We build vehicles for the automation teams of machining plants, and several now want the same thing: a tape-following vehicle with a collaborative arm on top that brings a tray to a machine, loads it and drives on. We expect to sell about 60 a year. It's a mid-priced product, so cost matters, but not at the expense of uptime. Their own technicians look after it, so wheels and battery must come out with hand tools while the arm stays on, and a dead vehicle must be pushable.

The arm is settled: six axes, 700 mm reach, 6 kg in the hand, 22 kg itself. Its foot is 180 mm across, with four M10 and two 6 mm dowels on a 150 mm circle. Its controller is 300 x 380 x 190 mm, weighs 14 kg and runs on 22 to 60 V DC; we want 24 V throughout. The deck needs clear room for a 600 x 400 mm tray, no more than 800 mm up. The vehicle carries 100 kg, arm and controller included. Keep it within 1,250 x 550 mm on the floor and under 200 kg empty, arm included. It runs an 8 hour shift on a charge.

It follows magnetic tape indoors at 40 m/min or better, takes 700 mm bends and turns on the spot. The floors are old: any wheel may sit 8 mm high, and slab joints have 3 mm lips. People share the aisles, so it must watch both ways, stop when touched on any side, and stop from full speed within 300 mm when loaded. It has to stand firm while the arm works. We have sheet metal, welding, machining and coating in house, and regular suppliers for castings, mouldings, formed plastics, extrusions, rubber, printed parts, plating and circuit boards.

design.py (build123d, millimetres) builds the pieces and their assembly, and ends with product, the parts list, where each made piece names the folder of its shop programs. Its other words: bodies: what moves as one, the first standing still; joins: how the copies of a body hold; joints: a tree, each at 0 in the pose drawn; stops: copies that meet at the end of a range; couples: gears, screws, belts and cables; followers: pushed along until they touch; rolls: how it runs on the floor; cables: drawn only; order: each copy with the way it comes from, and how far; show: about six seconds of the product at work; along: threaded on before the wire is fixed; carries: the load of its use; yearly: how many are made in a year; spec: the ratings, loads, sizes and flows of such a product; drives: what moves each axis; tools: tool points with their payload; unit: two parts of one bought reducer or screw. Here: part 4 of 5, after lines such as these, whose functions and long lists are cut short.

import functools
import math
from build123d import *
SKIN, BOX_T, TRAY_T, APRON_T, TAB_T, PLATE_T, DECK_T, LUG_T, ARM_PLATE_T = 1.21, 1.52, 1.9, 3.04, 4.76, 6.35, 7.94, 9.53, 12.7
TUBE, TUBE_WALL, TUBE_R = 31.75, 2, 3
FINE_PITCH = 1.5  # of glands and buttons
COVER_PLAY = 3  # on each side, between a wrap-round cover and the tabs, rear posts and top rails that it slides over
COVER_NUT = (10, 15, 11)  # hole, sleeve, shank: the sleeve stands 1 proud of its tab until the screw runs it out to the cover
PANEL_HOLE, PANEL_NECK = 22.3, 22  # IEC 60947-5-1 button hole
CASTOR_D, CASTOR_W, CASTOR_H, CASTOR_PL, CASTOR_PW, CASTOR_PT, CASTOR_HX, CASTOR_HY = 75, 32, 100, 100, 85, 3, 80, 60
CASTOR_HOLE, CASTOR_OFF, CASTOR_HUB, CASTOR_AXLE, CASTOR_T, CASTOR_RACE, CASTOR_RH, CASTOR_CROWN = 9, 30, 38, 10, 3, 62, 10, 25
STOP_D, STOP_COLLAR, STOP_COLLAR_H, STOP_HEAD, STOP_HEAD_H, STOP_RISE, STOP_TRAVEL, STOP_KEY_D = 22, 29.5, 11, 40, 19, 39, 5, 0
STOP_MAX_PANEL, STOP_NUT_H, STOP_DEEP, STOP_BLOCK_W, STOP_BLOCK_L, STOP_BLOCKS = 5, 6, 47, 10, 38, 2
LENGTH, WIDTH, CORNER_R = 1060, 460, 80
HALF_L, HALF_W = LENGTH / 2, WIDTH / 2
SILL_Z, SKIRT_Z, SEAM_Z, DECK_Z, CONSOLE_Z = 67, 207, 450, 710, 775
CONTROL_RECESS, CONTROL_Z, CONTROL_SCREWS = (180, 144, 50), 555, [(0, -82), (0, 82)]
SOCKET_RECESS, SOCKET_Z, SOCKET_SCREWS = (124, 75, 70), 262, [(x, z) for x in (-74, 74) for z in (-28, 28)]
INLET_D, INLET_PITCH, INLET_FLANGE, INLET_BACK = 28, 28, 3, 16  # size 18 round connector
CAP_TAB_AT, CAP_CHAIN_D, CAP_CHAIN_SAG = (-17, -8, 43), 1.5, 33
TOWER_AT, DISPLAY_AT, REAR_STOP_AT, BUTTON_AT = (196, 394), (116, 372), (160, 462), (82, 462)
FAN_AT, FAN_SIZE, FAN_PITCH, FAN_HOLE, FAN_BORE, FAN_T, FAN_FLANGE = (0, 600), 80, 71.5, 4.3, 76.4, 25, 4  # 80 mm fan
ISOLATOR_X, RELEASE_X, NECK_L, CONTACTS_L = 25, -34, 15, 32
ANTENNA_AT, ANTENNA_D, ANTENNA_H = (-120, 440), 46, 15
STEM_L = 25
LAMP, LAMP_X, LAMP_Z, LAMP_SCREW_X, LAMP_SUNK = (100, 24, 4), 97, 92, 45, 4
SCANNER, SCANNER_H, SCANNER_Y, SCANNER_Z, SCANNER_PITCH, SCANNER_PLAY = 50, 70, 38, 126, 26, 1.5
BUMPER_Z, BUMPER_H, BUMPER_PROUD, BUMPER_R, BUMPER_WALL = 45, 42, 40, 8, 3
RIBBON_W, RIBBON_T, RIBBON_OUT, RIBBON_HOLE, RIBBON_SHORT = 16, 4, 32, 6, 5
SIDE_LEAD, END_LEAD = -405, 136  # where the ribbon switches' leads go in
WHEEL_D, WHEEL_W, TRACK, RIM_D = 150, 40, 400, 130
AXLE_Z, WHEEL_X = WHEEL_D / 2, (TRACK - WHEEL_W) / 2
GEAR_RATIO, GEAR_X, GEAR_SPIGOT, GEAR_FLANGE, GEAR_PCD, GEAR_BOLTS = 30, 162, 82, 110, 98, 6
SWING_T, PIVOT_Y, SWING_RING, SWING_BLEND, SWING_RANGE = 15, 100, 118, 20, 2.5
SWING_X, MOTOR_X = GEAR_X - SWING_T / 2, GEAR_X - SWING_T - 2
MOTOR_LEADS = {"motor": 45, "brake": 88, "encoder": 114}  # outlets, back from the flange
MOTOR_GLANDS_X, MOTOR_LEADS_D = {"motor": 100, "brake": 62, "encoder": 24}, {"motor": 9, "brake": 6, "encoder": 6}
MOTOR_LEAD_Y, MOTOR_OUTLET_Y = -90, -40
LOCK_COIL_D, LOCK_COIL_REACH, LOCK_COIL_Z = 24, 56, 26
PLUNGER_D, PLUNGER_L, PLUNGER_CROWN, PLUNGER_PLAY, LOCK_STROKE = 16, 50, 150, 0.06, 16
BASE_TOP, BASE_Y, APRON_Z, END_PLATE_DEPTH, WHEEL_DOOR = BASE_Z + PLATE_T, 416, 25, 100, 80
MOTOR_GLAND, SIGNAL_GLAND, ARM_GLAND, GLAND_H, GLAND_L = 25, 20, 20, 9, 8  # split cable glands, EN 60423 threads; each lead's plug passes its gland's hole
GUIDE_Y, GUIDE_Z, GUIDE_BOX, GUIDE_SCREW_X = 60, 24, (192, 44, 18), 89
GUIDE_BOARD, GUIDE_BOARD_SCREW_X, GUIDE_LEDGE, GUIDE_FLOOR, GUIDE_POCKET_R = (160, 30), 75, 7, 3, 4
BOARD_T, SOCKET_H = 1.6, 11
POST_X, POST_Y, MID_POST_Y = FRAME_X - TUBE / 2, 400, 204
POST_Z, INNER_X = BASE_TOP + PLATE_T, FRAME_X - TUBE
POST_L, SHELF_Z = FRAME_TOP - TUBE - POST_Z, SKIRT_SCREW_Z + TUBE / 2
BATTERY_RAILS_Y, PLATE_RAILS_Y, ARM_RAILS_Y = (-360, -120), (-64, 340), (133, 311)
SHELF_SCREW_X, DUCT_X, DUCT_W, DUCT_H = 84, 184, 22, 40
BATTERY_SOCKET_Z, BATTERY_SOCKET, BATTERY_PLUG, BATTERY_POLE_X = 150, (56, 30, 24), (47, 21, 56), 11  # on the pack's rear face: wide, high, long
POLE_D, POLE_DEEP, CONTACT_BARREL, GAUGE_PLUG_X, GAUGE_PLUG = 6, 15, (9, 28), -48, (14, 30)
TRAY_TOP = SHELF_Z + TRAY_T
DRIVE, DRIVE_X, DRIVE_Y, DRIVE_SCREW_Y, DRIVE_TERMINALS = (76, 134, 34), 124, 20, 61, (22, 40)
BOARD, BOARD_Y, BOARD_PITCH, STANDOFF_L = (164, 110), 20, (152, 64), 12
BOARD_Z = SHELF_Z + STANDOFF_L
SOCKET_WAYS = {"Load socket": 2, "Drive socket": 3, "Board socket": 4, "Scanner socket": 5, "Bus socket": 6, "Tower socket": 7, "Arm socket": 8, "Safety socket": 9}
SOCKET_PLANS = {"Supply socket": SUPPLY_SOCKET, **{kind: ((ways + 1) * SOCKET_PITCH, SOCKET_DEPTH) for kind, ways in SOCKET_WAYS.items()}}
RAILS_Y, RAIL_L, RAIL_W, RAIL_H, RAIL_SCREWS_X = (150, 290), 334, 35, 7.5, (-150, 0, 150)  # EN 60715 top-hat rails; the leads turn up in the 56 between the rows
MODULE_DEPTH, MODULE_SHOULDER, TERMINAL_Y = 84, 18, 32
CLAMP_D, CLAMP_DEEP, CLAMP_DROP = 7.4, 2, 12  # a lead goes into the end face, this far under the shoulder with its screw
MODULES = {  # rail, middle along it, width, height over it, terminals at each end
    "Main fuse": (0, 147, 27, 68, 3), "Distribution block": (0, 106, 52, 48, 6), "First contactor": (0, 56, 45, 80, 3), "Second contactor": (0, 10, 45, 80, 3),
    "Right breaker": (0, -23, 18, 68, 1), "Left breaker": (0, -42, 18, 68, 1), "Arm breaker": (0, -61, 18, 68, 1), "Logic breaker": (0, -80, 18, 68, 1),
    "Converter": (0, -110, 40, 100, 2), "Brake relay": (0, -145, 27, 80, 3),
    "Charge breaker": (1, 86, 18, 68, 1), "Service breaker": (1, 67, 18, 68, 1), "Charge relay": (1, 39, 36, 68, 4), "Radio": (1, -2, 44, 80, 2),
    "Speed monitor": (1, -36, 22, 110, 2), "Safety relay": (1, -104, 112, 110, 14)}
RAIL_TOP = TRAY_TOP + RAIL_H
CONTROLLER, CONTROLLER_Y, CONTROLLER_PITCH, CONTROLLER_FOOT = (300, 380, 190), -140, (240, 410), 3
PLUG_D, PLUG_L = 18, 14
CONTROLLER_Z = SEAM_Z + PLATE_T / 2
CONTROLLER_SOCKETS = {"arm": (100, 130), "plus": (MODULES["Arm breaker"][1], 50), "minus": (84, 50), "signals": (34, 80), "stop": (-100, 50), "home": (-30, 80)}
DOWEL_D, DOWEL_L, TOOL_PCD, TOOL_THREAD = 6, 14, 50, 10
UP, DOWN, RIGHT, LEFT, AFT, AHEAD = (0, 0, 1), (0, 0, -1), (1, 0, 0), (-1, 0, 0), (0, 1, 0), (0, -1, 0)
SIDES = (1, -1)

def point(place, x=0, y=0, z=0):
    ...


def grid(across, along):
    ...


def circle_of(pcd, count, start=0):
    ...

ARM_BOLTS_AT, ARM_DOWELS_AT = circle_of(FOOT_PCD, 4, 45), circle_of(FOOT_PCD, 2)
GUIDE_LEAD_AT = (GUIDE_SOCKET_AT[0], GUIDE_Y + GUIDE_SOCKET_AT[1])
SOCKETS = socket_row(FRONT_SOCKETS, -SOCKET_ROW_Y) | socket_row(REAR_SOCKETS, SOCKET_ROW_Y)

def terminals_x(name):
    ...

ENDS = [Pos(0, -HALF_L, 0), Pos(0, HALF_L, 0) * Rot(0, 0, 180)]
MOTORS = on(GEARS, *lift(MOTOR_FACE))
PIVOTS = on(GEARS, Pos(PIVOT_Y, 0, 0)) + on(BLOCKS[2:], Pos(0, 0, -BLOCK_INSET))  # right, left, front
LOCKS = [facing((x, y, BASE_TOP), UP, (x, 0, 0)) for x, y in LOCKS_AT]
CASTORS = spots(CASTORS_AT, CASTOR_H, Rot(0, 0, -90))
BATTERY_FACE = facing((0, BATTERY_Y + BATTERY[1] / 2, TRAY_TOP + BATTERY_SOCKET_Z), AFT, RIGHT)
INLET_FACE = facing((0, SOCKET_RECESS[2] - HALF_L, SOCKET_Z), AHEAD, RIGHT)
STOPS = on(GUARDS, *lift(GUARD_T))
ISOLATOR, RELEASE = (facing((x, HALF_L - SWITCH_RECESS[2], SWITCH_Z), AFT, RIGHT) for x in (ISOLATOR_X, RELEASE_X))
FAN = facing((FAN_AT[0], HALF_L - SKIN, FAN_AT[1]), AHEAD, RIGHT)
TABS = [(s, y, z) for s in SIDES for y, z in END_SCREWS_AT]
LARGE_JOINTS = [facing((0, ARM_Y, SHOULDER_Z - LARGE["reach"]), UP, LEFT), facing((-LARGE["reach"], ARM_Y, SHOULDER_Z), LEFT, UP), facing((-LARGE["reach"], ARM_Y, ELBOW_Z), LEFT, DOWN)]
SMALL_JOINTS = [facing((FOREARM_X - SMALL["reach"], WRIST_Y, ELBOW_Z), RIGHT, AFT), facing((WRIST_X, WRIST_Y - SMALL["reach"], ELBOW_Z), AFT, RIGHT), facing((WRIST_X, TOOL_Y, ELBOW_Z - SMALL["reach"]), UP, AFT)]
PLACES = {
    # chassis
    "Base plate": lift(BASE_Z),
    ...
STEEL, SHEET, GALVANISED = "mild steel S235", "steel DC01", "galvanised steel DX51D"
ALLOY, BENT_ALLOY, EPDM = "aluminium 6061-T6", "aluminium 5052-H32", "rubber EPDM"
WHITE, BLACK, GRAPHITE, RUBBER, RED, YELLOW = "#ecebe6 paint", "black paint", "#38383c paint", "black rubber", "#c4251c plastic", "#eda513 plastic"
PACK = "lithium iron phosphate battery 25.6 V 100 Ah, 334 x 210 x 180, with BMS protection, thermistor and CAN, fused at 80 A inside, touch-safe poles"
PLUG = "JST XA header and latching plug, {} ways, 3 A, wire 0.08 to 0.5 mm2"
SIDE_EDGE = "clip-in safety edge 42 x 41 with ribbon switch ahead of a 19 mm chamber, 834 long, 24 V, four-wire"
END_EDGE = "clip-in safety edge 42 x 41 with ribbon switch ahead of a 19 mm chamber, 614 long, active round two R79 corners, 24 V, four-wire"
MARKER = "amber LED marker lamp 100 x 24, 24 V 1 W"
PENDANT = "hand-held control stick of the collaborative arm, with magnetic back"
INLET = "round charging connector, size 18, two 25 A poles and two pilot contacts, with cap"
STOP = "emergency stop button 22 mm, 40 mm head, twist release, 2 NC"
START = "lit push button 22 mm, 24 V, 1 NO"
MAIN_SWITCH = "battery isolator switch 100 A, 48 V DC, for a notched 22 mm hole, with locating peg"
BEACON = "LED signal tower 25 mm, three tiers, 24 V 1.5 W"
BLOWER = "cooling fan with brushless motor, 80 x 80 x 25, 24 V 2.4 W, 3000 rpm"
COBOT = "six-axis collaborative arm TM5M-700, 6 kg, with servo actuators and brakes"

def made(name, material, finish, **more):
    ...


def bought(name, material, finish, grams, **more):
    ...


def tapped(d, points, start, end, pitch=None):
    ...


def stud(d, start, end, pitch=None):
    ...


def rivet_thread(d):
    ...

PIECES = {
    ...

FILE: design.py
    "End channel": bought("aluminium rail 28 x 7 for a clip-in safety edge, 613 long, with two R79 corners", "aluminium", "aluminium", 122),
    "Channel screw": {"bought": "ISO7380 M3x5"},
    "Bumper grommet": bought("push-in rubber grommet for an 8 mm hole, 5 bore, 4.6 mm plate", "rubber", RUBBER, 0.5),
    "Side bumper": bought(SIDE_EDGE, EPDM, RUBBER, 645),
    "End bumper": bought(END_EDGE, EPDM, RUBBER, 530),
    "Side ribbon switch": bought(SIDE_EDGE, "PVC", "yellow plastic", 65),
    "End ribbon switch": bought(END_EDGE, "PVC", "yellow plastic", 55),
    **made("Guide housing", "acetal (POM)", "black plastic"),
    **made("Guide board", "FR4", "green plastic"),
    "Guide socket": bought(PLUG.format(SOCKET_WAYS["Board socket"]), "PA6", "white plastic", 1),
    "Guide board screw": {"bought": "ISO7380 M3x8"},
    **made("Guide bracket", BENT_ALLOY, "aluminium"),
    "Guide housing screw": {"bought": "ISO7380 M4x12"},
    "Bracket screw": {"bought": "ISO7380 M4x8"},
    **made("Lamp bar", SHEET, "zinc steel"),
    **made("Scanner stand", SHEET, "zinc steel"),
    "Lamp nut": {"bought": "CLINCH M3"},
    "Nose nut": {"bought": "CLINCH M4"},
    "Scanner": bought("laser obstacle scanner 50 x 50 x 70, 270 degrees, 24 V 3.6 W, with two field-select inputs, three field outputs and a fault output", "PC", "black plastic", 130, threads=tapped(3, grid(SCANNER_PITCH, SCANNER_PITCH), 0, 6)),
    "Scanner screw": {"bought": "ISO7380 M3x6"},
    **made("Nose", "ABS", "#ecebe6 plastic"),
    "Nose screw": {"bought": "ISO4762 M4x10"},
    "Lamp": bought(MARKER, "PC", "#30241e plastic", 14),
    "Lamp lens": bought(MARKER, "PC", "#d9590f plastic", 5),
    "Lamp screw": {"bought": "ISO7380 M3x12"},
    **made("Foot bar", STEEL, BLACK),
    **made("Post", STEEL, BLACK),
    **made("Rear post", STEEL, BLACK),
    **made("Long rail", STEEL, BLACK),
    **made("Short rail", STEEL, BLACK),
    **made("Battery rail", STEEL, BLACK),
    **made("Shelf rail", STEEL, BLACK),
    **made("Mid plate", STEEL, BLACK),
    **made("Stop gusset", STEEL, BLACK),
    **made("Top rail", STEEL, BLACK),
    **made("Cross rail", STEEL, BLACK),
    **made("Arm plate", STEEL, BLACK),
    **made("Deck lug", STEEL, BLACK),
    **made("Cover tab", STEEL, BLACK),
    "Cover nut": bought("tolerance-compensating blind rivet nut M4, self-adjusting from 1 to 6 mm, for a 10 mm hole", "zinc steel", "zinc steel", 8, threads=tapped(4, [(0, 0)], 0, -COVER_PLAY - COVER_NUT[2])),
    "Side rivet nut": bought("blind rivet nut M4, small countersunk head, sheet 0.5-3, steel", "zinc steel", "zinc steel", 1.1, threads=rivet_thread(4)),
    "Strap rivet nut": bought("blind rivet nut M6, small countersunk head, sheet 0.5-3, steel", "zinc steel", "zinc steel", 3.4, threads=rivet_thread(6)),
    "Plate rivet nut": bought("blind rivet nut M4, small countersunk head, sheet 0.5-3, steel", "zinc steel", "zinc steel", 1.1, threads=rivet_thread(4)),
    "Frame bolt": {"bought": "ISO4762 M6x14"},
    **made("Battery tray", GALVANISED, "zinc steel"),
    "Battery": bought(PACK, "steel", "dark grey paint", 22000),
    "Battery plug": bought("keyed two-pole battery connector housing 120 A, with latch", "PC", RED, 55),
    "Battery contact": bought("crimp contact 6 mm, 120 A, for 16 mm2, silver-plated copper", "copper", "nickel", 16),
    **made("Battery strap", STEEL, "zinc steel"),
    "Strap foam": bought("self-adhesive EPDM foam strip 25 x 6, 180 long", "foam", RUBBER, 4),
    "Strap screw": {"bought": "ISO4762 M6x20"},
    **made("Electrical plate", GALVANISED, "zinc steel"),
    "Device nut": {"bought": "CLINCH M4"},
    "Plate screw": {"bought": "ISO7380 M4x12"},
    "Servo drive": bought("servo drive 24 V, 15 A, 30 A peak, CAN, with switchable 120 ohm terminator, brake output, encoder output and safe torque off", "aluminium", "#27456e paint", 350),
    "Device screw": {"bought": "ISO7380 M4x8"},
    "Standoff": {"bought": "STANDOFF M3x12"},
    **made("Control board", "FR4", "green plastic"),
    "Supply socket": bought("JST VH header and latching plug, 2 ways, 10 A, wire 0.33 to 1.25 mm2", "PA6", "white plastic", 2),
    **{kind: bought(PLUG.format(ways), "PA6", "white plastic", round(0.25 * ways, 1)) for kind, ways in SOCKET_WAYS.items()},
    "Board screw": {"bought": "ISO7380 M3x6"},
    "DIN rail": bought("top-hat rail EN 60715 35 x 7.5, 334 long", "zinc steel", "zinc steel", 110),
    "Rail screw": {"bought": "ISO7380 M4x6"},
    "Main fuse": bought("fuse holder 14 x 51 with 50 A fuse, 48 V DC", "PA6", "light grey plastic", 180),
    "Distribution block": bought("two-pole distribution block 125 A", "PA6", "grey plastic", 170),
    "First contactor": bought("contactor 60 A DC, coil 24 V 3 W, with mirror contact", "PA6", "grey plastic", 420),
    "Second contactor": bought("contactor 60 A DC, coil 24 V 3 W, with mirror contact", "PA6", "grey plastic", 420),
    "Right breaker": bought("circuit breaker 20 A, 48 V DC", "PA6", "light grey plastic", 120),
    "Left breaker": bought("circuit breaker 20 A, 48 V DC", "PA6", "light grey plastic", 120),
    "Arm breaker": bought("circuit breaker 32 A, 48 V DC", "PA6", "light grey plastic", 120),
    "Charge breaker": bought("circuit breaker 20 A, 48 V DC", "PA6", "light grey plastic", 120),
    "Service breaker": bought("circuit breaker 4 A, 48 V DC", "PA6", "light grey plastic", 120),
    "Charge relay": bought("two-pole contactor 25 A, 48 V DC, coil 24 V 2 W, with mirror contact", "PA6", "grey plastic", 230),
    "Logic breaker": bought("circuit breaker 10 A, 48 V DC", "PA6", "light grey plastic", 120),
    "Converter": bought("DC-DC converter 18 to 36 V in, 24 V 4.2 A 100 W out", "PA6", "#27456e plastic", 450),
    "Brake relay": bought("force-guided relay, two changeover contacts 6 A and a mirror contact, coil 24 V 0.7 W", "PA6", "grey plastic", 110),
    "Radio": bought("wireless serial bridge 2.4 GHz for a 35 mm rail, RS-485, 24 V 2 W", "ABS", "light grey plastic", 120),
    "Speed monitor": bought("safe speed, direction and standstill monitor for two encoders, module of the safety relay, 24 V 3 W", "PA6", "yellow plastic", 130),
    "Safety relay": bought("configurable safety relay, 36 inputs, 16 outputs, RS-485, manual and automatic reset, 24 V 10 W", "PA6", "yellow plastic", 600),
    "Rail stop": bought("snap-on end bracket for a 35 mm rail, 6 wide", "PA6", "grey plastic", 6),
    "Cable duct": bought("slotted cable duct 22 x 40, 732 long", "PVC", "grey plastic", 110),
    "Duct screw": {"bought": "TAPPING 3.5x9.5"},
    "Arm controller": bought("control box of the collaborative arm, 22 to 60 V DC, 220 W, 600 W peak, with two-channel emergency and protective stop inputs, stop and safe home outputs, and safe joint limits", "steel", "dark grey paint", 14000),
    "Controller screw": {"bought": "ISO4762 M6x10"},
    **made("Deck", ALLOY, "#141416 paint"),
    "Deck screw": {"bought": "ISO10642 M8x16", "finish": "blackened steel"},
    **made("Upper front cover", SHEET, WHITE),
    **made("Lower front cover", SHEET, WHITE),
    **made("Slot roof", SHEET, WHITE),
    **made("Control recess", SHEET, WHITE),
    **made("Socket recess", SHEET, WHITE),
    **made("Switch recess", SHEET, WHITE),
    "Recess nut": {"bought": "CLINCH M3"},
    "Recess screw": {"bought": "ISO7380 M3x6"},
    **made("Control panel", SHEET, WHITE),
    "Panel nut": {"bought": "CLINCH M3"},
    "Panel screw": {"bought": "ISO7380 M3x6"},
    "Stick grommet": bought("slit rubber grommet for an 8 mm hole, 5 bore, 1.5 mm sheet", "rubber", RUBBER, 0.4),
    "Stick": bought(PENDANT, "ABS", "black plastic", 170),
    "Stick magnet": {"bought": "MAGNET 25x5"},
    "Stick stop collar": bought(PENDANT, "ABS", YELLOW, 4),
    "Stick stop": bought(PENDANT, "PA6", RED, 9),
    "Charging inlet": bought(INLET, "aluminium", "nickel", 55),
    "Inlet cap": bought(INLET, "rubber", RUBBER, 12),
    "Inlet nut": {"bought": "CLINCH M3"},
    "Inlet screw": {"bought": "ISO7380 M3x8"},
    "Stop guard": bought("guard for a 22 mm emergency stop, 92 x 64 x 40", "PA6", YELLOW, 45),
    "Stop body": bought(STOP, "PA6", "black plastic", 14, threads=[stud(STOP_D, -13, -0.5, FINE_PITCH)]),
    "Stop head": bought(STOP, "PA6", RED, 14),
    "Stop contacts": bought(STOP, "PA6", "grey plastic", 28),
    "Ring nut": bought("fixing ring M22 x 1.5", "PA6", "grey plastic", 4, threads=tapped(PANEL_NECK, [(0, 0)], 0, -6, FINE_PITCH)),
    **made("Rear cover", SHEET, WHITE),
    **made("Console top", SHEET, WHITE),
    **made("Console front", SHEET, WHITE),
    "Console nut": {"bought": "CLINCH M4"},
    "Console screw": {"bought": "ISO7380 M4x6"},
    "Arm gland": bought("split cable gland M20 x 1.5, cable 7 to 9 mm, nylon", "PA6", "black plastic", 8, threads=[stud(ARM_GLAND, -0.5, -GLAND_L, FINE_PITCH)]),
    "Gland nut": bought("locknut M20 x 1.5, 24 across flats, nylon", "PA6", "black plastic", 2, threads=tapped(ARM_GLAND, [(0, 0)], 0, 5, FINE_PITCH)),
    "Tower pole": bought(BEACON, "aluminium", "aluminium", 45, threads=[stud(PANEL_NECK, -0.5, -NECK_L, FINE_PITCH)]),
    "Tower green tier": bought(BEACON, "PC", "#2fe05a plastic", 10),
    "Tower middle tier": bought(BEACON, "PC", "#9a9a96 plastic", 10),
    "Tower top tier": bought(BEACON, "PC", "#9a9a96 plastic", 10),
    "Display": bought("touch display 3.5 inch for a 22 mm hole, RS-485, 24 V 3 W", "PC", "black plastic", 110, threads=[stud(PANEL_NECK, -0.5, -NECK_L, FINE_PITCH)]),
    "Start button": bought(START, "PA6", "black plastic", 35, threads=[stud(PANEL_NECK, -0.5, -NECK_L, FINE_PITCH)]),
    "Start button lens": bought(START, "PC", "#5fae3a plastic", 2),
    "Antenna": bought("puck antenna 2.4 GHz for a 22 mm hole", "ABS", "black plastic", 40, threads=[stud(PANEL_NECK, -0.5, -NECK_L, FINE_PITCH)]),
    "Isolator knob": bought(MAIN_SWITCH, "PA6", RED, 30, threads=[stud(PANEL_NECK, -0.5, 3 - NECK_L, FINE_PITCH)]),
    "Isolator contacts": bought(MAIN_SWITCH, "PA6", "black plastic", 160),
    "Release switch": bought("key switch for a notched 22 mm hole, two positions, 24 V 4 A, 1 NO and 1 NC", "aluminium", "nickel", 60, threads=[stud(PANEL_NECK, -0.5, -NECK_L, FINE_PITCH)]),
    "Fan frame": bought(BLOWER, "PBT-GF30", "black plastic", 44),
    "Fan rotor": bought(BLOWER, "PBT-GF30", "dark grey plastic", 30),
    "Fan screw": {"bought": "ISO7380 M4x12"},
    "Fan nut": {"bought": "ISO10511 M4"},
    **made("Skirt", SHEET, WHITE),
    **made("Lower side panel", SHEET, WHITE),
    **made("Upper right panel", SHEET, WHITE),
    **made("Upper left panel", SHEET, WHITE),
    "Sounder": bought("melody sounder 24 V 1 W, 90 dB", "ABS", "black plastic", 60),
    "Sounder screw": {"bought": "ISO7380 M3x12"},
    "Sounder nut": {"bought": "ISO10511 M3"},
    "End cover screw": {"bought": "ISO7380 M4x8"},
    "Side panel screw": {"bought": "ISO7380 M4x12"},
    "Thumb screw": bought("knurled thumb screw M4 x 12, low, head 16 x 3.5", "stainless steel 303", "stainless steel", 6.3, threads=[stud(4, 0, -12)]),
    "Arm dowel": {"bought": "ISO2338 6x14"},
    "Arm foot": bought(COBOT, "aluminium", "aluminium", 1500),
    "Arm bolt": {"bought": "ISO4762 M10x35"},
    "Large joint": bought(COBOT, "aluminium", GRAPHITE, 3450),
    "Large joint trim": bought(COBOT, "aluminium", "aluminium", 60),
    "Large joint cap": bought(COBOT, "aluminium", GRAPHITE, 110),
    "Large joint ring": bought(COBOT, "aluminium", "chrome", 180),
    "Upper arm": bought(COBOT, "aluminium", GRAPHITE, 900),
    "Forearm": bought(COBOT, "aluminium", GRAPHITE, 1400),
    "Small joint": bought(COBOT, "aluminium", GRAPHITE, 1650),
    "Small joint trim": bought(COBOT, "aluminium", "aluminium", 30),
    "Small joint cap": bought(COBOT, "aluminium", GRAPHITE, 60),
    "Small joint ring": bought(COBOT, "aluminium", "chrome", 80),
    "Tool flange": bought(COBOT, "aluminium", "aluminium", 950, threads=tapped(6, circle_of(TOOL_PCD, 4, 45), 0, TOOL_THREAD)),
    "Wrist camera": bought(COBOT, "aluminium", GRAPHITE, 450),
}


def every(*names):
    return [f"{name}-{k + 1}" for name in names for k in range(len(PLACES[name]))]


def share(k, count, *names):
    """The copies of the k-th of so many like groups: a pivot of three, a castor of four."""
    return [copy for name in names for copy in every(name)[k * len(PLACES[name]) // count:(k + 1) * len(PLACES[name]) // count]]


def half(k, *names):
    """The copies of the right side or the front (0), or of the left side or the rear (1)."""
    return share(k, 2, *names)


# ---------------------------------------------------------------- bodies and joints

HANDS = ("right", "left")
CASTOR_NAMES = ["rear right", "front right", "rear left", "front left"]
STOP_NAMES = ["front stop", "rear stop"]
PIN_PARTS, CASTOR_FIXINGS = ("Pivot pin", "Pivot washer", "Pivot nut", "Pivot shim", "Circlip"), ("Castor plate", "Seat screw", "Seat nut")


def module_parts(size, k):
    return [f"{size} joint{part}-{k}" for part in ("", " trim", " cap")]


BODIES = {"frame": ["Base plate-1"]}
JOINTS, STOPS_AT, DRIVES, FOLLOWERS = [], [], [], []
for k, (s, hand) in enumerate(zip(SIDES, HANDS)):
    BODIES[f"{hand} swing"] = half(k, "Swing arm", "Castor seat", "Gear carrier", "Gear bearing", "Gear seal", "Gear screw", "Motor housing", "Motor stator", "Motor bearing", "Motor brake", "Motor encoder",
                                   "Encoder cover", "Motor screw") + share(k, 3, *PIN_PARTS) + share(2 * k, 4, *CASTOR_FIXINGS)
    BODIES[f"{hand} wheel"] = half(k, "Gear hub", "Rim", "Tread", "Wheel screw")
    BODIES[f"{hand} rotor"] = half(k, "Motor rotor", "Gear sun")
    JOINTS += [{"name": f"{hand} swing", "type": "hinge", "on": "frame", "moves": f"{hand} swing", "at": point(PIVOTS[k]), "axis": RIGHT, "range": [-SWING_RANGE, SWING_RANGE], "holds_by": "load"},
               {"name": f"{hand} wheel", "type": "hinge", "on": f"{hand} swing", "moves": f"{hand} wheel", "at": [s * TRACK / 2, 0, AXLE_Z], "axis": RIGHT},
               {"name": f"{hand} rotor", "type": "hinge", "on": f"{hand} swing", "moves": f"{hand} rotor", "at": point(MOTORS[k]), "axis": RIGHT}]
    STOPS_AT += [{"joint": f"{hand} swing", "at": -SWING_RANGE, "between": half(k, "Swing arm", "Buffer")},
                 {"joint": f"{hand} swing", "at": SWING_RANGE, "between": half(k, "Castor seat", "Lift screw")}]
    # 0.64 N m x 30 x 0.9; the drive limits the peak to twice the rated current, and ramps at 0.5 m/s2
    # The brake's 18 N m stops the vehicle within 0.25 m, and leaves the front castors down when it reverses
    DRIVES.append({"joint": f"{hand} wheel", "by": half(k, "Motor stator", "Motor rotor"), "rated": 17, "peak": 35, "speed": 3000 / GEAR_RATIO * 6, "brake": True})
BODIES["cross beam"] = every("Cross beam", "Beam web") + share(2, 3, *PIN_PARTS) + share(1, 4, *CASTOR_FIXINGS) + share(3, 4, *CASTOR_FIXINGS)
JOINTS.append({"name": "cross swing", "type": "hinge", "on": "frame", "moves": "cross beam", "at": point(PIVOTS[2]), "axis": AFT, "range": [-SWING_RANGE, SWING_RANGE], "holds_by": "load"})
STOPS_AT += [{"joint": "cross swing", "at": -s * SWING_RANGE, "between": ["Cross beam-1", *share(2 * k + 1, 4, "Lock body")]} for k, s in enumerate(SIDES)]
for k, name in enumerate(CASTOR_NAMES):
    BODIES[f"{name} plunger"] = [f"Lock plunger-{k + 1}"]
    JOINTS.append({"name": f"{name} lock", "type": "slide", "on": "frame", "moves": f"{name} plunger", "at": point(LOCKS[k]), "axis": UP, "range": [-LOCK_STROKE / 2, LOCK_STROKE / 2]})
    FOLLOWERS.append({"joint": f"{name} lock", "between": [f"Lock plunger-{k + 1}", "Cross beam-1" if k % 2 else f"Castor seat-{k // 2 + 1}"], "toward": -1})
    BODIES[f"{name} fork"], BODIES[f"{name} castor"] = [f"Castor fork-{k + 1}"], [f"Castor wheel-{k + 1}"]
    JOINTS += [{"name": f"{name} swivel", "type": "hinge", "on": "cross beam" if k % 2 else f"{HANDS[k // 2]} swing", "moves": f"{name} fork", "at": point(CASTORS[k]), "axis": UP},
               {"name": f"{name} castor", "type": "hinge", "on": f"{name} fork", "moves": f"{name} castor", "at": point(CASTORS[k], -CASTOR_OFF, 0, CASTOR_D / 2 - CASTOR_H), "axis": RIGHT}]
for k, (name, way) in enumerate(zip(STOP_NAMES, (AFT, DOWN))):
    BODIES[name] = half(k, "Stop head")
    JOINTS.append({"name": name, "type": "slide", "on": "frame", "moves": name, "at": point(STOPS[k]), "axis": way, "range": [0, STOP_TRAVEL], "holds_by": half(k, "Stop head", "Stop body")})
BODIES["fan"] = ["Fan rotor-1"]
JOINTS.append({"name": "fan", "type": "hinge", "on": "frame", "moves": "fan", "at": point(FAN), "axis": AFT})
DRIVES.append({"joint": "fan", "by": ["Fan frame-1", "Fan rotor-1"], "rated": 0.004, "peak": 0.008, "speed": 18000})

ARM_AXES = [  # joint, the link that it moves and its copies, its module, axis, range from the travelling pose, the module's fixed and turning part
    ("base", "shoulder link", module_parts("Large", 1) + ["Large joint ring-2"], LARGE_JOINTS[0], UP, [-270, 270], ["Large joint ring-1", "Large joint-1"]),
    ("shoulder", "upper arm", module_parts("Large", 2) + module_parts("Large", 3) + ["Upper arm-1"], LARGE_JOINTS[1], RIGHT, [-180, 180], ["Large joint ring-2", "Large joint-2"]),
    ("elbow", "forearm", ["Large joint ring-3", "Forearm-1"] + module_parts("Small", 1), LARGE_JOINTS[2], RIGHT, [-155 - 90, 155 - 90], ["Large joint-3", "Large joint ring-3"]),
    ("wrist 1", "first wrist link", ["Small joint ring-1"] + module_parts("Small", 2), SMALL_JOINTS[0], RIGHT, [-180, 180], ["Small joint-1", "Small joint ring-1"]),
    ("wrist 2", "second wrist link", ["Small joint ring-2"] + module_parts("Small", 3), SMALL_JOINTS[1], AHEAD, [-180 - 90, 180 - 90], ["Small joint-2", "Small joint ring-2"]),
    ("wrist 3", "flange", ["Small joint ring-3", "Tool flange-1", "Wrist camera-1"], SMALL_JOINTS[2], DOWN, [-270, 270], ["Small joint-3", "Small joint ring-3"])]
for k, (name, link, copies, module, axis, reach, parts) in enumerate(ARM_AXES):
    BODIES[link] = copies
    JOINTS.append({"name": name, "type": "hinge", "on": ARM_AXES[k - 1][1] if k else "frame", "moves": link, "at": point(module), "axis": axis, "range": reach})
    # The ranges are the arm's own; its controller keeps it off the deck and the cabinet. Its safe joint limits hold the base between -15 and 165 degrees,
    # so that the shoulder never passes over the console and stays 100 from its controls; the arm reaches the other half of the circle overhead
    # Locked, the vehicle's weight holds the shoulder's peak torque fore and aft; across, it holds 13 rad/s2, and the arm's ramps and stops are set to 10
    DRIVES.append({"joint": name, "by": parts, "brake": True, **({"rated": 108, "peak": 157, "speed": 180} if k < 3 else {"rated": 39, "peak": 54, "speed": 225})})


# ---------------------------------------------------------------- joins


def joined(kind, firsts, seconds):
    """Each of the firsts with each of the seconds."""
    return [[a, b, kind] for a in firsts for b in seconds]


def paired(kind, first, second):
    return [[a, b, kind] for a, b in zip(every(first), every(second))]


# Welds are MIG fillets, the aprons' from below; the weld nuts are projection welded and the scanner stands spot welded; the console's top and the slots' roofs are TIG welded and dressed
# The holes that join a weldment to another piece are drilled and tapped through jigs after welding
JOINS = joined("weld", ["Base plate-1"], every("Apron", "Weld nut")) + paired("weld", "Apron", "End plate") + paired("weld", "Swing arm", "Castor seat") + paired("weld", "Cross beam", "Beam web")
JOINS += joined("weld", ["Mid plate-1"], every("Post")) + joined("weld", every("Top rail"), every("Cross rail")) + joined("weld", ["Arm plate-1"], every("Cross rail")[1:3])
JOINS += joined("weld", every("Long rail"), [*every("Battery rail"), "Shelf rail-1"]) + joined("weld", every("Short rail"), ["Shelf rail-2"]) + joined("weld", ["Mid plate-1"], every("Stop gusset"))
JOINS += joined("weld", ["Rear cover-1"], ["Console top-1", "Slot roof-2"]) + joined("weld", ["Lower front cover-1"], ["Slot roof-1"])
for k in (0, 1):
    posts = half(k, "Post", "Rear post")
    JOINS += [[post, bar, "weld"] for post, bar in zip(posts, every("Foot bar"))] + joined("weld", half(k, "Top rail"), posts + half(k, "Deck lug"))
    JOINS += joined("weld", half(k, "Long rail"), posts[:2]) + joined("weld", half(k, "Short rail"), posts[1:])
    JOINS += [[tab, posts[0] if y < 0 else posts[2] if z < POST_Z + POST_L else f"Top rail-{k + 1}", "weld"] for tab, (s, y, z) in zip(every("Cover tab"), TABS) if s == SIDES[k]]
    JOINS += joined("weld", half(k, "Lamp bar"), half(k, "Scanner stand")) + joined("press", half(k, "Lamp bar"), half(k, "Lamp nut", "Nose nut"))
    holders = [posts[0]] * 4 + [posts[1]] * 4 + half(k, "Long rail", "Long rail", "Short rail")
    JOINS += [[nut, holder, "crimp"] for nut, holder in zip(half(k, "Side rivet nut"), holders)]
    JOINS += [[nut, rail, "crimp"] for nut, rail in zip(half(k, "Strap rivet nut", "Plate rivet nut"), every("Battery rail", "Shelf rail"))]
for k in range(3):
    JOINS += joined("press", share(k, 3, "Pivot block"), share(k, 3, "Pivot bush", "Block dowel"))
JOINS += paired("crimp", "Cover nut", "Cover tab") + joined("press", ["Arm foot-1"], every("Arm dowel"))
RECESS_NUTS, FRONT_COUNT = every("Recess nut"), len(CONTROL_SCREWS + SOCKET_SCREWS)
CONTROL_NUTS, SOCKET_NUTS = RECESS_NUTS[:len(CONTROL_SCREWS)] + every("Panel nut"), RECESS_NUTS[len(CONTROL_SCREWS):FRONT_COUNT] + every("Inlet nut")
JOINS += joined("press", ["Control recess-1"], CONTROL_NUTS) + joined("press", ["Socket recess-1"], SOCKET_NUTS) + joined("press", ["Switch recess-1"], RECESS_NUTS[FRONT_COUNT:])
JOINS += joined("press", ["Console top-1"], every("Console nut")) + joined("press", ["Electrical plate-1"], every("Device nut", "Standoff"))
JOINS += paired("press", "Gear sun", "Motor rotor")
JOINS += paired("snap", "Circlip", "Pivot pin") + paired("snap", "Battery plug", "Battery") + paired("overmould", "Tread", "Rim") + paired("glue", "Strap foam", "Battery strap")
JOINS += paired("snap", "Side bumper", "Side channel") + paired("snap", "End bumper", "End channel") + paired("solder", "Guide socket", "Guide board")
JOINS += paired("glue", "Side ribbon switch", "Side bumper") + paired("glue", "End ribbon switch", "End bumper")  # the edges are sold with their ribbons bonded in
JOINS += joined("solder", every(*SOCKET_PLANS), ["Control board-1"]) + [[f"{name}-1", f"DIN rail-{rail + 1}", "snap"] for name, (rail, *_) in MODULES.items()]
JOINS += [[stop, rail, "snap"] for k, rail in enumerate(every("DIN rail")) for stop in half(k, "Rail stop")]
JOINS += joined("magnet", every("Stick magnet"), ["Control panel-1"]) + joined("glue", every("Stick magnet"), ["Stick-1"])  # the stick is sold with its magnets in it


# ---------------------------------------------------------------- order of assembly


def put(copies, way=UP, travel=60, **more):
    return {"put": copies, "from": way, "travel": travel, **more}


def lead_in(copies, *path):
    return {"put": copies, "path": path}


def group(name, steps, way, travel):
    return [{"group": name, "steps": steps}, put([f"@{name}"], way, travel)]


def both_sides(*names, travel=60):
    return [put(half(k, *names), (s, 0, 0), travel) for k, s in enumerate(SIDES)]


def head_on(name, ways, travel=60):
    """Screws, each along its own axis."""
    return [put([copy for copy, place in zip(every(name), PLACES[name]) if place.z_axis.direction == Vector(way)], way, travel) for way in ways]


def castor(name):
    """A castor from below; its nuts go in beside the fork."""
    k = CASTOR_NAMES.index(name)
    nuts = share(k, 4, "Seat nut")
    return [put(share(k, 4, "Seat screw")), put(share(k, 4, "Castor plate", "Castor fork", "Castor wheel"), DOWN, 100),
            *[lead_in(half_of, (0, 0, -15), (s * 20, 0, 0), (0, 0, -100)) for half_of, s in zip((nuts[:2], nuts[2:]), SIDES)]]


def pin_steps(k, out, inward):
    return [put(share(k, 3, "Pivot pin"), out, 80), put(share(k, 3, "Pivot washer"), inward), put(share(k, 3, "Pivot nut"), inward)]


def block_steps(k, name, out, inward):
    bushes = share(k, 3, "Pivot bush")
    return [*group(f"{name} pivot block", [{"put": share(k, 3, "Pivot block")}, put(bushes[:1], inward, 30), put(bushes[1:], out, 30), put(share(k, 3, "Block dowel"), UP, 20)], out, 70),
            put(share(k, 3, "Pivot shim"), out, 20), put(share(k, 3, "Circlip"), out, 20)]


def drive_module(k):
    out, inward, hand = (SIDES[k], 0, 0), (-SIDES[k], 0, 0), HANDS[k]
    return group(f"{hand} drive module", [
        {"put": half(k, "Swing arm")}, put(half(k, "Castor seat"), UP, 70), *castor(f"rear {hand}"), *pin_steps(k, out, inward),
        put(half(k, "Gear carrier", "Gear hub", "Gear sun", "Gear bearing", "Gear seal"), out, 80), put(half(k, "Gear screw"), inward),
        put(half(k, "Motor housing", "Motor stator", "Motor rotor", "Motor bearing", "Motor brake", "Motor encoder", "Encoder cover"), inward), put(half(k, "Motor screw"), inward, 140),
        *group(f"{hand} wheel", [{"put": half(k, "Rim")}, {"put": half(k, "Tread"), "in_place": "poured"}], out, 60),
        put(half(k, "Wheel screw"), out), *block_steps(k, hand, out, inward)], DOWN, 190)


def end_fittings(k):
    end, out = ("front", "rear")[k], (0, -SIDES[k], 0)
    return [
        *group(f"{end} guide sensor", [{"put": half(k, "Guide board")}, put(half(k, "Guide socket"), UP, 20), put(half(k, "Guide housing"), DOWN, 30), put(half(k, "Guide board screw"), UP, 30),
                                       put(half(k, "Guide bracket"), UP, 30), put(half(k, "Guide housing screw"), UP, 40)], DOWN, 50), put(half(k, "Bracket screw"), DOWN),
        *group(f"{end} nose", [{"put": half(k, "Lamp bar")}, put(half(k, "Scanner stand"), UP, 50), put(half(k, "Nose nut"), UP, 20), put(half(k, "Lamp nut"), (0, SIDES[k], 0), 20), put(half(k, "Nose"), UP, 80),
                               put(half(k, "Lamp", "Lamp lens"), out, 20), put(half(k, "Lamp screw"), out, 20), put(half(k, "Scanner"), UP, 90), put(half(k, "Scanner screw"), DOWN, 70)], out, 140),
        put(half(k, "Nose screw"), DOWN)]


NUTS, RECESS_SCREW_COPIES = every("Ring nut"), every("Recess screw")

ARM_UNIT = [name for name, piece in PIECES.items() if piece.get("bought") == COBOT]
ORDER = [
    {"put": ["Base plate-1"]}, put(every("Weld nut")), put(every("Apron"), DOWN, 130), put(every("End plate")),
    put(every("Motor gland", "Signal gland", "Guide grommet"), UP, 20), put(every("Buffer stud", "Buffer"), DOWN),
    *[step for k, hand in enumerate(HANDS) for step in group(f"{hand} lift screw", [{"put": half(k, "Lift screw")}, put(half(k, "Lift lock nut"), DOWN, 40)], UP, 60)],
    *group("cross rocker", [{"put": ["Cross beam-1"]}, put(["Beam web-1"], DOWN), *castor("front right"), *castor("front left"), *pin_steps(2, AFT, AHEAD), *block_steps(2, "front", AFT, AHEAD)], DOWN, 190),
    *drive_module(0), *drive_module(1), put(every("Block bolt")), put(every("Lock body", "Lock plunger")), put(every("Lock screw")),
    *both_sides("Side channel"), put(["End channel-1"], AHEAD, 130), put(["End channel-2"], AFT, 130), *head_on("Channel screw", (RIGHT, LEFT, AHEAD, AFT)),
    *head_on("Bumper grommet", (RIGHT, LEFT, AHEAD, AFT), 20), *both_sides("Side bumper", "Side ribbon switch", travel=30),
    *[put(half(k, "End bumper", "End ribbon switch"), way, 130) for k, way in enumerate((AHEAD, AFT))],
    *group("frame", [
        {"put": ["Long rail-1"]}, put(["Post-1"], AHEAD), put(["Post-2"], AFT), put(["Short rail-1"], AFT), put(["Rear post-1"], AFT), put(every("Foot bar"), DOWN), put(every("Battery rail", "Shelf rail"), LEFT),
        put(["Post-3", "Post-4", "Rear post-2"], LEFT), put(["Long rail-2", "Short rail-2"], LEFT), put(["Mid plate-1"], UP, 240), put(every("Top rail")), put(every("Cross rail")), put(["Arm plate-1"]),
        put(every("Deck lug")), put(every("Stop gusset")), *[put([tab for tab, (_, y, _) in zip(every("Cover tab"), TABS) if y * way[1] > 0], way, 40) for way in (AHEAD, AFT)],
        *both_sides("Side rivet nut", "Cover nut", travel=20), put(every("Strap rivet nut", "Plate rivet nut"), UP, 20)], UP, 120),
    lead_in(every("Frame bolt")[:4], (0, 0, 110), (0, -200, 0)), lead_in(every("Frame bolt")[4:], (0, 0, 110), (0, 400, 0)),
    *end_fittings(0), *end_fittings(1),
    *[lead_in(half(k, "Cable duct"), (0, 0, 20), (-s * DUCT_W, 0, 0), (0, LENGTH, 0)) for k, s in enumerate(SIDES)], put(every("Duct screw")),
    {"group": "electrics", "steps": [
        {"put": ["Electrical plate-1"]}, put(every("Device nut", "Standoff"), DOWN, 20), put(every("Servo drive", "DIN rail")), put(every("Device screw", "Rail screw")),
        *group("control board", [{"put": ["Control board-1"]}, put(every(*SOCKET_PLANS), UP, 20)], UP, 60), put(every("Board screw")), put(every(*MODULES, "Rail stop"), UP, 130)]},
    lead_in(["@electrics"], (0, 0, 20), (0, 700, 0)), put(every("Plate screw")),
    lead_in(["Battery tray-1"], (0, 0, 50), (WIDTH, 0, 0)),
    lead_in(every("Battery"), (0, 0, 50), (WIDTH, 0, 0)),
    *[step for k, (s, hand) in enumerate(zip(SIDES, HANDS)) for step in (
        {"group": f"{hand} strap", "steps": [{"put": half(k, "Battery strap")}, put(half(k, "Strap foam"), DOWN, 190)]}, lead_in([f"@{hand} strap"], (0, 0, 50), (s * 200, 0, 0)))],
    put(every("Strap screw")), *group("battery connector", [{"put": every("Battery plug")}, put(every("Battery contact"), AHEAD, 40)], AFT, 60),
    lead_in(["Arm controller-1"], (0, 0, 5), (WIDTH, 0, 0)), put(every("Controller screw")),
    put(["Deck-1"]), put(every("Deck screw")),
    *group("lower front", [
        {"put": ["Lower front cover-1"]}, put(["Slot roof-1"], DOWN, 20), *group("socket recess", [{"put": ["Socket recess-1"]}, put(SOCKET_NUTS, AFT, 20)], AFT, 130), put(RECESS_SCREW_COPIES[2:FRONT_COUNT], AHEAD, 20),
        put(every("Charging inlet", "Inlet cap"), AHEAD, 100), put(every("Inlet screw"), AHEAD, 90)], AHEAD, 150),
    *group("upper front", [
        {"put": ["Control panel-1"]}, put(["Stick grommet-1"], AHEAD, 20), put(["Stop guard-1"], AHEAD), put(half(0, "Stop body", "Stop head"), AHEAD), put(NUTS[:1], AFT, 30),
        *group("control recess", [{"put": ["Control recess-1"]}, put(CONTROL_NUTS, AFT, 20)], AFT, 80), put(every("Panel screw"), AHEAD, 70), put(["Stop contacts-1"], AFT),
        *group("stick", [{"put": every("Stick", "Stick stop collar", "Stick stop")}, put(every("Stick magnet"), AFT, 20)], AHEAD, 70), put(["Upper front cover-1"], AHEAD, 130),
        put(RECESS_SCREW_COPIES[:2], AHEAD, 20)], AHEAD, 150),
    *group("rear hood", [
        {"put": ["Rear cover-1"]}, *group("console top", [{"put": ["Console top-1"]}, put(every("Console nut"), AFT, 20)], UP, 60), put(["Slot roof-2"], DOWN, 20),
        put(["Stop guard-2"]), put(half(1, "Stop body", "Stop head")), put(every("Tower pole", "Tower green tier", "Tower middle tier", "Tower top tier")), put(["Display-1"]),
        put(every("Start button", "Start button lens")), put(["Antenna-1"]), put(NUTS[1:6], DOWN), put(["Stop contacts-2"], DOWN),
        *group("switch recess", [{"put": ["Switch recess-1"]}, put(RECESS_NUTS[FRONT_COUNT:], AHEAD, 20), put(every("Isolator knob", "Release switch"), AFT), put(NUTS[6:], AHEAD), put(["Isolator contacts-1"], AHEAD)], AHEAD, 100),
        put(RECESS_SCREW_COPIES[FRONT_COUNT:], AFT, 20),
        put(every("Fan frame", "Fan rotor"), AHEAD), put(every("Fan screw"), AFT, 20),
        *[lead_in([nut], (0, -8, 0), (x, 0, z)) for nut, (x, z) in zip(every("Fan nut"), grid(FAN_PITCH, FAN_PITCH))]], AFT, 340),
    *both_sides("End cover screw", travel=20),
    *group("console front", [{"put": ["Console front-1"]}, put(["Arm gland-1"], AHEAD, 20), put(["Gland nut-1"], AFT, 20)], AHEAD, 60), put(every("Console screw"), AHEAD, 20),
    *group("arm", [{"put": every(*ARM_UNIT)}, put(every("Arm dowel"), DOWN, 20)], UP, 100), *[lead_in([bolt], (0, 0, 45), (math.copysign(WIDTH, x), 0, 0)) for bolt, (x, _) in zip(every("Arm bolt"), ARM_BOLTS_AT)],
    *both_sides("Skirt", "Lower side panel"), put(["Upper left panel-1"], LEFT),
    *group("upper right panel", [{"put": ["Upper right panel-1"]}, put(["Sounder-1"], LEFT), put(every("Sounder screw"), RIGHT, 20), put(every("Sounder nut"), LEFT, 40)], RIGHT, 60),
    *both_sides("Side panel screw", "Thumb screw", travel=20)]


# ---------------------------------------------------------------- cables; only those of the arm and its stick and the inlet cap's chain show
# Cable ties, the spare loops that let a cover be set aside and the stick's 3 m of lead are left out

BEND, LEAD_OUT = 3.2, 3  # a bend's radius, in cable diameters; the straight between a clamp and the first bend
HEAVY, POWER, SIGNAL, PAIR = 7, 5, 4, 3.5  # 16 mm2; 6 mm2; up to eight cores of 0.25 mm2; two of 0.75 mm2
PLUS, MINUS, GREY, ORANGE = "red rubber", "black rubber", "grey rubber", "orange rubber"
FRONT_ROW, REAR_ROW = -1, 1
RISER_Y, RIBBON_RISER_Y, DUCT_MOUTH_Y, LANE_PITCH, LANE_Z = HALF_L - 102, HALF_L - 107, 385, 6, SHELF_Z + 14


def cable(d, finish, *corners):
    """Straight runs from corner to corner, with a bend at each."""
    corners = [Vector(corner) for corner in corners]
    ways = [(b - a).normalized() for a, b in zip(corners, corners[1:])]
    through = [(corners[0], ways[0])]
    for corner, before, after in zip(corners[1:], ways, ways[1:]):
        reach = BEND * d * math.tan(math.radians(before.get_angle(after)) / 2)
        through += [(corner - before * reach, before), (corner + after * reach, after)]
    through.append((corners[-1], ways[-1]))
    return {"d": d, "finish": finish, "through": [["frame", [round(v, 2) for v in at], [round(v, 3) for v in way]] for at, way in through]}


def over(start, end, z):
    """Up from one terminal, across at the height z and down to another; each is a list of corners, from the terminal outward."""
    return [*start, (*start[-1][:2], z), (*end[-1][:2], z), *reversed(end)]


def terminal(name, k, row, d=POWER):
    """Straight out of a module's end face, as far as a lead of the size d needs to turn up."""
    rail, x, _, high, _ = MODULES[name]
    x, z = x + terminals_x(name)[k], RAIL_TOP + high - MODULE_SHOULDER - CLAMP_DROP
    return [(x, RAILS_Y[rail] + row * (MODULE_DEPTH / 2 + out), z) for out in (-CLAMP_DEEP, LEAD_OUT + BEND * d)]


def socket(name):
    return [(SOCKETS[name][0], BOARD_Y + SOCKETS[name][1], BOARD_Z + BOARD_T + SOCKET_H)]


def drive_plug(s, k, row):
    """From left to right, the front row takes encoder, brake and motor, and the rear row CAN, plus and minus. Between the rows: encoder output and safe torque off."""
    return [(s * DRIVE_X + (k - 1) * DRIVE_TERMINALS[0], DRIVE_Y + row * DRIVE_TERMINALS[1], TRAY_TOP + DRIVE[2])]


def level(start, y, end):
    """Straight out of a plug as far as y, on at that height, and down to a terminal."""
    return [start, (start[0], y, start[2]), (*end[-1][:2], start[2]), *reversed(end)]


def to_controller(name, y):
    """From a socket of the arm's controller, straight out as far as y."""
    x, z = CONTROLLER_SOCKETS[name]
    return [(x, at, CONTROLLER_Z + z) for at in (CONTROLLER_Y + CONTROLLER[1] / 2 + PLUG_L, y)]


def lane(s, k):
    """The place of the k-th cable in a duct, three side by side."""
    return s * (DUCT_X + (k % 3 - 1) * LANE_PITCH), LANE_Z + k // 3 * LANE_PITCH


def from_duct(s, k, end, z, y):
    x, low = lane(s, k)
    return over([(x, y, low)], end, z)


def end_leads(k):
    """The leads of one end's devices, each as far as the foot of its riser behind the nose."""
    guide_top, ribbon, gap = GUIDE_Z + GUIDE_LEDGE + BOARD_T + SOCKET_H, SKIN - RIBBON_OUT, HALF_L - RIBBON_RISER_Y
    local = {"guide": [(*GUIDE_LEAD_AT, guide_top), (*GUIDE_LEAD_AT, 84), (-122, HALF_L - RISER_Y - 6, 84)],
             "scanner": [(0, SCANNER_Y, SCANNER_Z), (0, SCANNER_Y, 104), (0, 80, 104), (-76, HALF_L - RISER_Y, 104)],
             "end ribbon": [(END_LEAD, ribbon, BUMPER_Z), (END_LEAD, gap, BUMPER_Z)],
             "side ribbon": [(HALF_W - ribbon, HALF_L + SIDE_LEAD, BUMPER_Z), (POST_X, HALF_L + SIDE_LEAD, BUMPER_Z), (INNER_X, gap, BUMPER_Z), (END_LEAD + 12, gap, BUMPER_Z)]}
    for s in SIDES:
        local[f"{HANDS[s * SIDES[k] < 0]} lamp"] = [(s * LAMP_X, LAMP_SUNK, LAMP_Z), (s * LAMP_X, HALF_L - RISER_Y, LAMP_Z)]
    return {name: [point(ENDS[k], *corner) for corner in corners] for name, corners in local.items()}


def from_end(corners, s, k):
    """Up the riser and across to a duct's mouth."""
    (x, y, _), (lane_x, z) = corners[-1], lane(s, k)
    return [*corners, (x, y, z), (lane_x, math.copysign(DUCT_MOUTH_Y + 8, y), z)]


def from_above(corners, s, k):
    """Down beside a post, to a duct's mouth."""
    (_, y, z), (x, low) = corners[-1], lane(s, k)
    mouth = math.copysign(DUCT_MOUTH_Y - 17, y)
    return [*corners, (x, mouth, z), (x, mouth, low)]


def motor_lead(k, name, finish, end, z):
    """Hangs in a slack loop from the swinging motor, and rises through its gland."""
    x = SIDES[k] * (MOTOR_X - MOTOR_LEADS[name])
    lead = cable(MOTOR_LEADS_D[name], finish, *over([(SIDES[k] * MOTOR_GLANDS_X[name], MOTOR_LEAD_Y, BASE_TOP - GLAND_L - 2)], end, z))
    lead["through"][:0] = [[f"{HANDS[k]} swing", [x, MOTOR_OUTLET_Y, AXLE_Z], AHEAD], [f"{HANDS[k]} swing", [x, MOTOR_OUTLET_Y - 22, AXLE_Z - 1], AHEAD]]
    return lead


# Supply rails
#   24 V battery: lithium iron phosphate, 25.6 V 100 Ah, fused at 80 A inside; plug, 50 A fuse, isolator, distribution block (plus behind, minus ahead); 16 mm2
#     Its gauge reports over CAN: the control board warns at 20 % and parks at 10 %, and the pack itself switches every load off at 2.8 V a cell
#   24 V traction: through both contactors in series, then a 20 A breaker for each servo drive, which draws 20 A at most; 6 mm2
#   24 V arm: 32 A breaker to the arm's controller, 25 A peak; 6 mm2
#   Charging: inlet, charge relay, 20 A breaker, and on to the fuse on the battery's side of the isolator; 6 mm2
#   24 V service: 4 A breaker on the battery's side of the isolator, to the release switch; 0.75 mm2
#   24 V logic: 10 A breaker and 4.2 A converter, to the control board and the safety relay; 0.75 mm2
#   5 V 0.5 A and 3.3 V: made on the control board, for its own chips and the guide boards
# Consumers
#   Each motor and its encoder: two leads to its servo drive, which has a CAN lead to the control board and passes the encoder on to the speed monitor
#   The two drives are the ends of the CAN bus, ISO 11898-2, and have their terminators switched in; the control board and the battery's gauge have none
#   Each brake: to the brake relay. Pulled in, this passes the drive's brake output on; dropped out, it leaves the brake only the release switch,
#   with which a stopped or isolated vehicle is pushed away. With a flat battery or none, the lift screws raise the drive wheels
#   The four lock valves: one output of the safety relay, 0.5 A, on only while the wheels may run
#   Guide boards, display and radio: RS-485; the scanners' slow signals and the arm's ready signal: opto-coupled inputs of the control board
#   Lamps, tower, sounder and fan: low-side outputs of the control board
#   The charger feeds the charge relay's coil through the pilot contacts: without it the inlet's poles are dead, and with it a pack that has switched off is charged
#   The arm's motors, brakes and encoders: its own cable from the controller, which also takes the stick's lead
# Safety relay, 30 of its 36 inputs and 13 of its 16 outputs
#   Two channels each: both stop buttons, the four ribbon switches, each scanner's stop field (two outputs on two cores, which must agree), and the arm controller's
#   stop and safe home outputs. Its stop output opens when the stick's stop is pressed or the controller is off, so all three stop buttons stop both the wheels and the arm
#   One each: each scanner's slow field and fault, start button, release switch, the mirror contacts of the charge relay, of the brake relay and of both contactors in series,
#   and the control board's permit, a pulsed 24 V signal that fails if the program hangs. The board asks for a direction, for docking or for the arm over RS-485
#   Outputs: each contactor, two channels of safe torque off to both drives, two each to the arm's emergency and protective stop inputs, the brake relay, the lock valves,
#   two that select the scanners' fields, and a state signal to the control board
#   Emergency stop (a button, a bumper, channels that disagree, too high a speed, the wrong direction): contactors open, brakes close, and it waits for the start button
#   Protective stop (the leading scanner's stop field): torque off and brakes closed; it runs on by itself 2 s after the field is clear. The trailing scanner doesn't count,
#   so it can back away; parked, neither holds up the arm, which limits its own force
#   Speed: the scanners are not rated safety parts, so the monitor allows only 0.1 m/s, which the bumpers can take, unless the leading one reports
#   all its fields clear and no fault; the same holds while docking with the short field. Turning on the spot, it holds the wheels to 0.034 m/s
#   Wheels or arm: the wheels get torque only while both channels say that the arm is home, and the arm's protective stop is lifted only
#   at a monitored standstill, with the torque off, the brakes closed and the lock valves off. A charger or the release switch keeps traction off
BLOCK, RELAY, FIRST, SECOND = "Distribution block", "Safety relay", "First contactor", "Second contactor"
FUSE, BRAKES, CHARGE, SERVICE, MONITOR = "Main fuse", "Brake relay", "Charge relay", "Service breaker", "Speed monitor"
CABLES = []
for s, finish, end in zip(SIDES, (PLUS, MINUS), (terminal(FUSE, 1, FRONT_ROW, HEAVY), terminal(BLOCK, 3, FRONT_ROW, HEAVY))):
    CABLES.append(cable(HEAVY, finish, *level(point(BATTERY_FACE, s * BATTERY_POLE_X, 0, CONTACT_BARREL[1]), -60, end)))
for s, end in zip(SIDES, (terminal(FUSE, 2, REAR_ROW, HEAVY), terminal(BLOCK, 2, REAR_ROW, HEAVY))):
    CABLES.append(cable(HEAVY, PLUS, *level(point(ISOLATOR, s * 14, 0, -NECK_L - CONTACTS_L), POST_Y, end)))
for d, finish, start, end, z in [
        (HEAVY, PLUS, terminal(BLOCK, 0, REAR_ROW, HEAVY), terminal(FIRST, 0, FRONT_ROW, HEAVY), 318), (HEAVY, PLUS, terminal(FIRST, 0, REAR_ROW, HEAVY), terminal(SECOND, 0, REAR_ROW, HEAVY), 310),
        (POWER, PLUS, terminal(SECOND, 2, FRONT_ROW), terminal("Right breaker", 0, REAR_ROW), 300), (POWER, PLUS, terminal(SECOND, 0, FRONT_ROW), terminal("Left breaker", 0, REAR_ROW), 308),
        (POWER, PLUS, terminal("Right breaker", 0, FRONT_ROW), drive_plug(1, 1, REAR_ROW), 300), (POWER, PLUS, terminal("Left breaker", 0, FRONT_ROW), drive_plug(-1, 1, REAR_ROW), 300),
        (POWER, MINUS, terminal(BLOCK, 4, FRONT_ROW), drive_plug(1, 2, REAR_ROW), 280), (POWER, MINUS, terminal(BLOCK, 2, FRONT_ROW), drive_plug(-1, 2, REAR_ROW), 348),
        (POWER, PLUS, terminal(BLOCK, 1, REAR_ROW), terminal("Arm breaker", 0, REAR_ROW), 340), (POWER, PLUS, terminal(BLOCK, 4, REAR_ROW), terminal("Logic breaker", 0, REAR_ROW), 351),
        (POWER, PLUS, terminal(FUSE, 1, REAR_ROW), terminal("Charge breaker", 0, FRONT_ROW), 324), (POWER, PLUS, terminal(FUSE, 0, REAR_ROW), terminal(SERVICE, 0, FRONT_ROW), 310),
        (POWER, PLUS, terminal("Charge breaker", 0, REAR_ROW), terminal(CHARGE, 3, REAR_ROW), 388), (POWER, MINUS, terminal(BLOCK, 5, FRONT_ROW), terminal(CHARGE, 2, REAR_ROW), 343),
        (PAIR, PLUS, terminal("Logic breaker", 0, FRONT_ROW), terminal("Converter", 1, REAR_ROW), 324), (PAIR, MINUS, terminal(BLOCK, 1, FRONT_ROW), terminal("Converter", 0, REAR_ROW), 332),
        (PAIR, GREY, terminal("Converter", 1, FRONT_ROW), socket("supply"), 340), (PAIR, GREY, terminal("Converter", 0, FRONT_ROW), terminal(RELAY, 5, REAR_ROW), 396),
        (SIGNAL, GREY, terminal(RELAY, 10, FRONT_ROW), terminal(FIRST, 2, REAR_ROW), 324), (SIGNAL, GREY, terminal(RELAY, 9, FRONT_ROW), terminal(SECOND, 2, REAR_ROW), 335),
        (SIGNAL, GREY, terminal(RELAY, 8, FRONT_ROW), drive_plug(1, 1, 0), 388), (SIGNAL, GREY, terminal(RELAY, 4, FRONT_ROW), drive_plug(-1, 1, 0), 348),
        (SIGNAL, GREY, terminal(MONITOR, 1, FRONT_ROW), drive_plug(1, 0, 0), 380), (SIGNAL, GREY, terminal(MONITOR, 0, FRONT_ROW), drive_plug(-1, 0, 0), 383),
        (SIGNAL, GREY, terminal(RELAY, 8, REAR_ROW), terminal(MONITOR, 1, REAR_ROW), 348), (SIGNAL, GREY, terminal(RELAY, 12, FRONT_ROW), terminal(CHARGE, 0, FRONT_ROW), 388),
        (SIGNAL, GREY, terminal(RELAY, 6, FRONT_ROW), socket("safety"), 328), (SIGNAL, GREY, terminal(RELAY, 6, REAR_ROW), terminal(BRAKES, 2, REAR_ROW), 351),
        (SIGNAL, GREY, terminal(RELAY, 5, FRONT_ROW), socket("front scanner"), 375), (SIGNAL, GREY, terminal(RELAY, 7, REAR_ROW), socket("rear scanner"), 340),
        (SIGNAL, GREY, terminal("Radio", 1, FRONT_ROW), socket("radio"), 367),
        (PAIR, GREY, drive_plug(1, 1, FRONT_ROW), terminal(BRAKES, 1, REAR_ROW), 316), (PAIR, GREY, drive_plug(-1, 1, FRONT_ROW), terminal(BRAKES, 0, FRONT_ROW), 284),
        *[(SIGNAL, GREY, socket(f"{hand} drive"), drive_plug(s, 0, REAR_ROW), 256) for s, hand in zip(SIDES, HANDS)]]:
    CABLES.append(cable(d, finish, *over(start, end, z)))
for k, end in enumerate([terminal(SERVICE, 0, REAR_ROW), terminal(RELAY, 13, REAR_ROW), terminal(BRAKES, 0, REAR_ROW)]):
    CABLES.append(cable(PAIR, GREY, *over([point(RELEASE, 6 * (1 - k), 0, -STEM_L - out) for out in (0, 40)], end, 340 + 8 * k)))
for finish, name, start in [(PLUS, "plus", terminal("Arm breaker", 0, FRONT_ROW)), (MINUS, "minus", terminal(BLOCK, 0, FRONT_ROW))]:
    CABLES.append(cable(POWER, finish, *start, *to_controller(name, start[-1][1])[::-1]))
for name, start, z in [("stop", terminal(RELAY, 7, FRONT_ROW), 400), ("home", terminal(RELAY, 11, FRONT_ROW), 324), ("signals", socket("arm"), 324)]:
    CABLES.append(cable(SIGNAL, GREY, *over(start, to_controller(name, 110), z)))
CABLES += [cable(SIGNAL, MINUS, *over(terminal("Radio", 0, REAR_ROW), [(*ANTENNA_AT, CONSOLE_Z - STEM_L)], 420)),
           cable(SIGNAL, GREY, *level(point(BATTERY_FACE, GAUGE_PLUG_X, 0, GAUGE_PLUG[1]), -70, socket("battery")))]
for k, s in enumerate(SIDES):
    CABLES += [motor_lead(k, "motor", ORANGE, drive_plug(s, 2, FRONT_ROW), 270), motor_lead(k, "brake", MINUS, terminal(BRAKES, 2 - k, FRONT_ROW), 404 + 6 * k),
               motor_lead(k, "encoder", "green rubber", drive_plug(s, 0, FRONT_ROW), 280)]
for lock, x, k in zip(LOCKS, (84, 76, -84, -76), (12, 11, 9, 10)):  # the lock valves' leads run aft under the shelves, and up behind them
    start, clamp = point(lock, -LOCK_COIL_REACH, 0, LOCK_COIL_Z), terminal(RELAY, k, REAR_ROW)[0]
    riser = (clamp[0], PLATE_RAILS_Y[1] + TUBE)
    CABLES.append(cable(PAIR, GREY, start, (x, *start[1:]), (x, RAILS_Y[1], start[2]), (*riser, start[2]), (*riser, clamp[2]), clamp))

# The left duct takes the front's signals and all leads to the safety relay, the right one the rear's signals and the charging leads
FRONT_LEADS, REAR_LEADS = end_leads(0), end_leads(1)
for k, name in enumerate(["guide", "left lamp", "right lamp"]):
    CABLES += [cable(SIGNAL, GREY, *from_end(FRONT_LEADS[name], -1, k), *from_duct(-1, k, socket(f"front {name}"), 380 + 6 * k, -10 - 6 * k)),
               cable(SIGNAL, GREY, *from_end(REAR_LEADS[name], 1, k), *from_duct(1, k, socket(f"rear {name}"), 364 + 6 * k, 90 + 6 * k))]
for k, (name, place) in enumerate([("end ribbon", 3), ("side ribbon", 7), ("scanner", 5)]):
    CABLES += [cable(SIGNAL, GREY, *from_end(FRONT_LEADS[name], -1, place), *from_duct(-1, place, terminal(RELAY, 2 - k, FRONT_ROW), 364 + 6 * k, 180 + 6 * k)),
               cable(SIGNAL, GREY, *from_end(REAR_LEADS[name], -1, place), *from_duct(-1, place, terminal(RELAY, 2 - k, REAR_ROW), 372 + 6 * k, 310 + 6 * k))]
FRONT_STOP, REAR_STOP = point(STOPS[0], -STOP_BLOCK_W / 2, -STOP_BLOCK_L / 2, 8 - STOP_DEEP), point(STOPS[1], -STOP_BLOCK_W / 2, -STOP_BLOCK_L / 2 + 5, -STOP_DEEP)
CONSOLE_LEAD_Z, FAN_LEAD = CONSOLE_Z - STEM_L, point(FAN, 0, -FAN_SIZE / 2, FAN_T / 2)
for k, (corners, end, y) in enumerate([([FRONT_STOP, (*FRONT_STOP[:2], 420)], terminal(RELAY, 3, FRONT_ROW), 170), ([REAR_STOP, (*REAR_STOP[:2], 650)], terminal(RELAY, 3, REAR_ROW), 328),
                                       ([(*BUTTON_AT, CONSOLE_LEAD_Z), (*BUTTON_AT, 656)], terminal(RELAY, 4, REAR_ROW), 334)]):
    CABLES.append(cable(SIGNAL, GREY, *from_above(corners, -1, 9 + k), *from_duct(-1, 9 + k, end, 349 + 6 * k, y)))
for k, (name, corners) in enumerate([("display", [(*DISPLAY_AT, CONSOLE_LEAD_Z), (*DISPLAY_AT, 650)]), ("tower", [(*TOWER_AT, CONSOLE_LEAD_Z), (*TOWER_AT, 722)]), ("fan", [FAN_LEAD, (*FAN_LEAD[:2], 520)])]):
    CABLES.append(cable(SIGNAL, GREY, *from_above(corners, 1, 9 + k), *from_duct(1, 9 + k, socket(name), 348 + 6 * k, 114 + 6 * k)))
for k, (d, finish) in enumerate([(POWER, PLUS), (POWER, MINUS), (SIGNAL, GREY)]):  # the inlet's two poles and its pilot contacts
    start, (x, z) = point(INLET_FACE, 8 * (1 - k), 0, -INLET_BACK), lane(1, 6 + k)
    CABLES.append(cable(d, finish, start, (start[0], -POST_Y + 8 * k, start[2]), (x, -DUCT_MOUTH_Y + 8 * k, start[2]), (x, -DUCT_MOUTH_Y + 70, z),
                        *from_duct(1, 6 + k, terminal(CHARGE, 3 - k, FRONT_ROW), 320 + 7 * k, 260 - 7 * k)))
CAP_CHAIN = [(CAP_TAB_AT[0], CAP_TAB_AT[1] - 6, CAP_TAB_AT[2]), (-8, -CAP_CHAIN_SAG, 40), (INLET_PITCH / 2, -CAP_CHAIN_SAG, 20), (INLET_PITCH / 2, -INLET_PITCH / 2 - 3, INLET_FLANGE)]
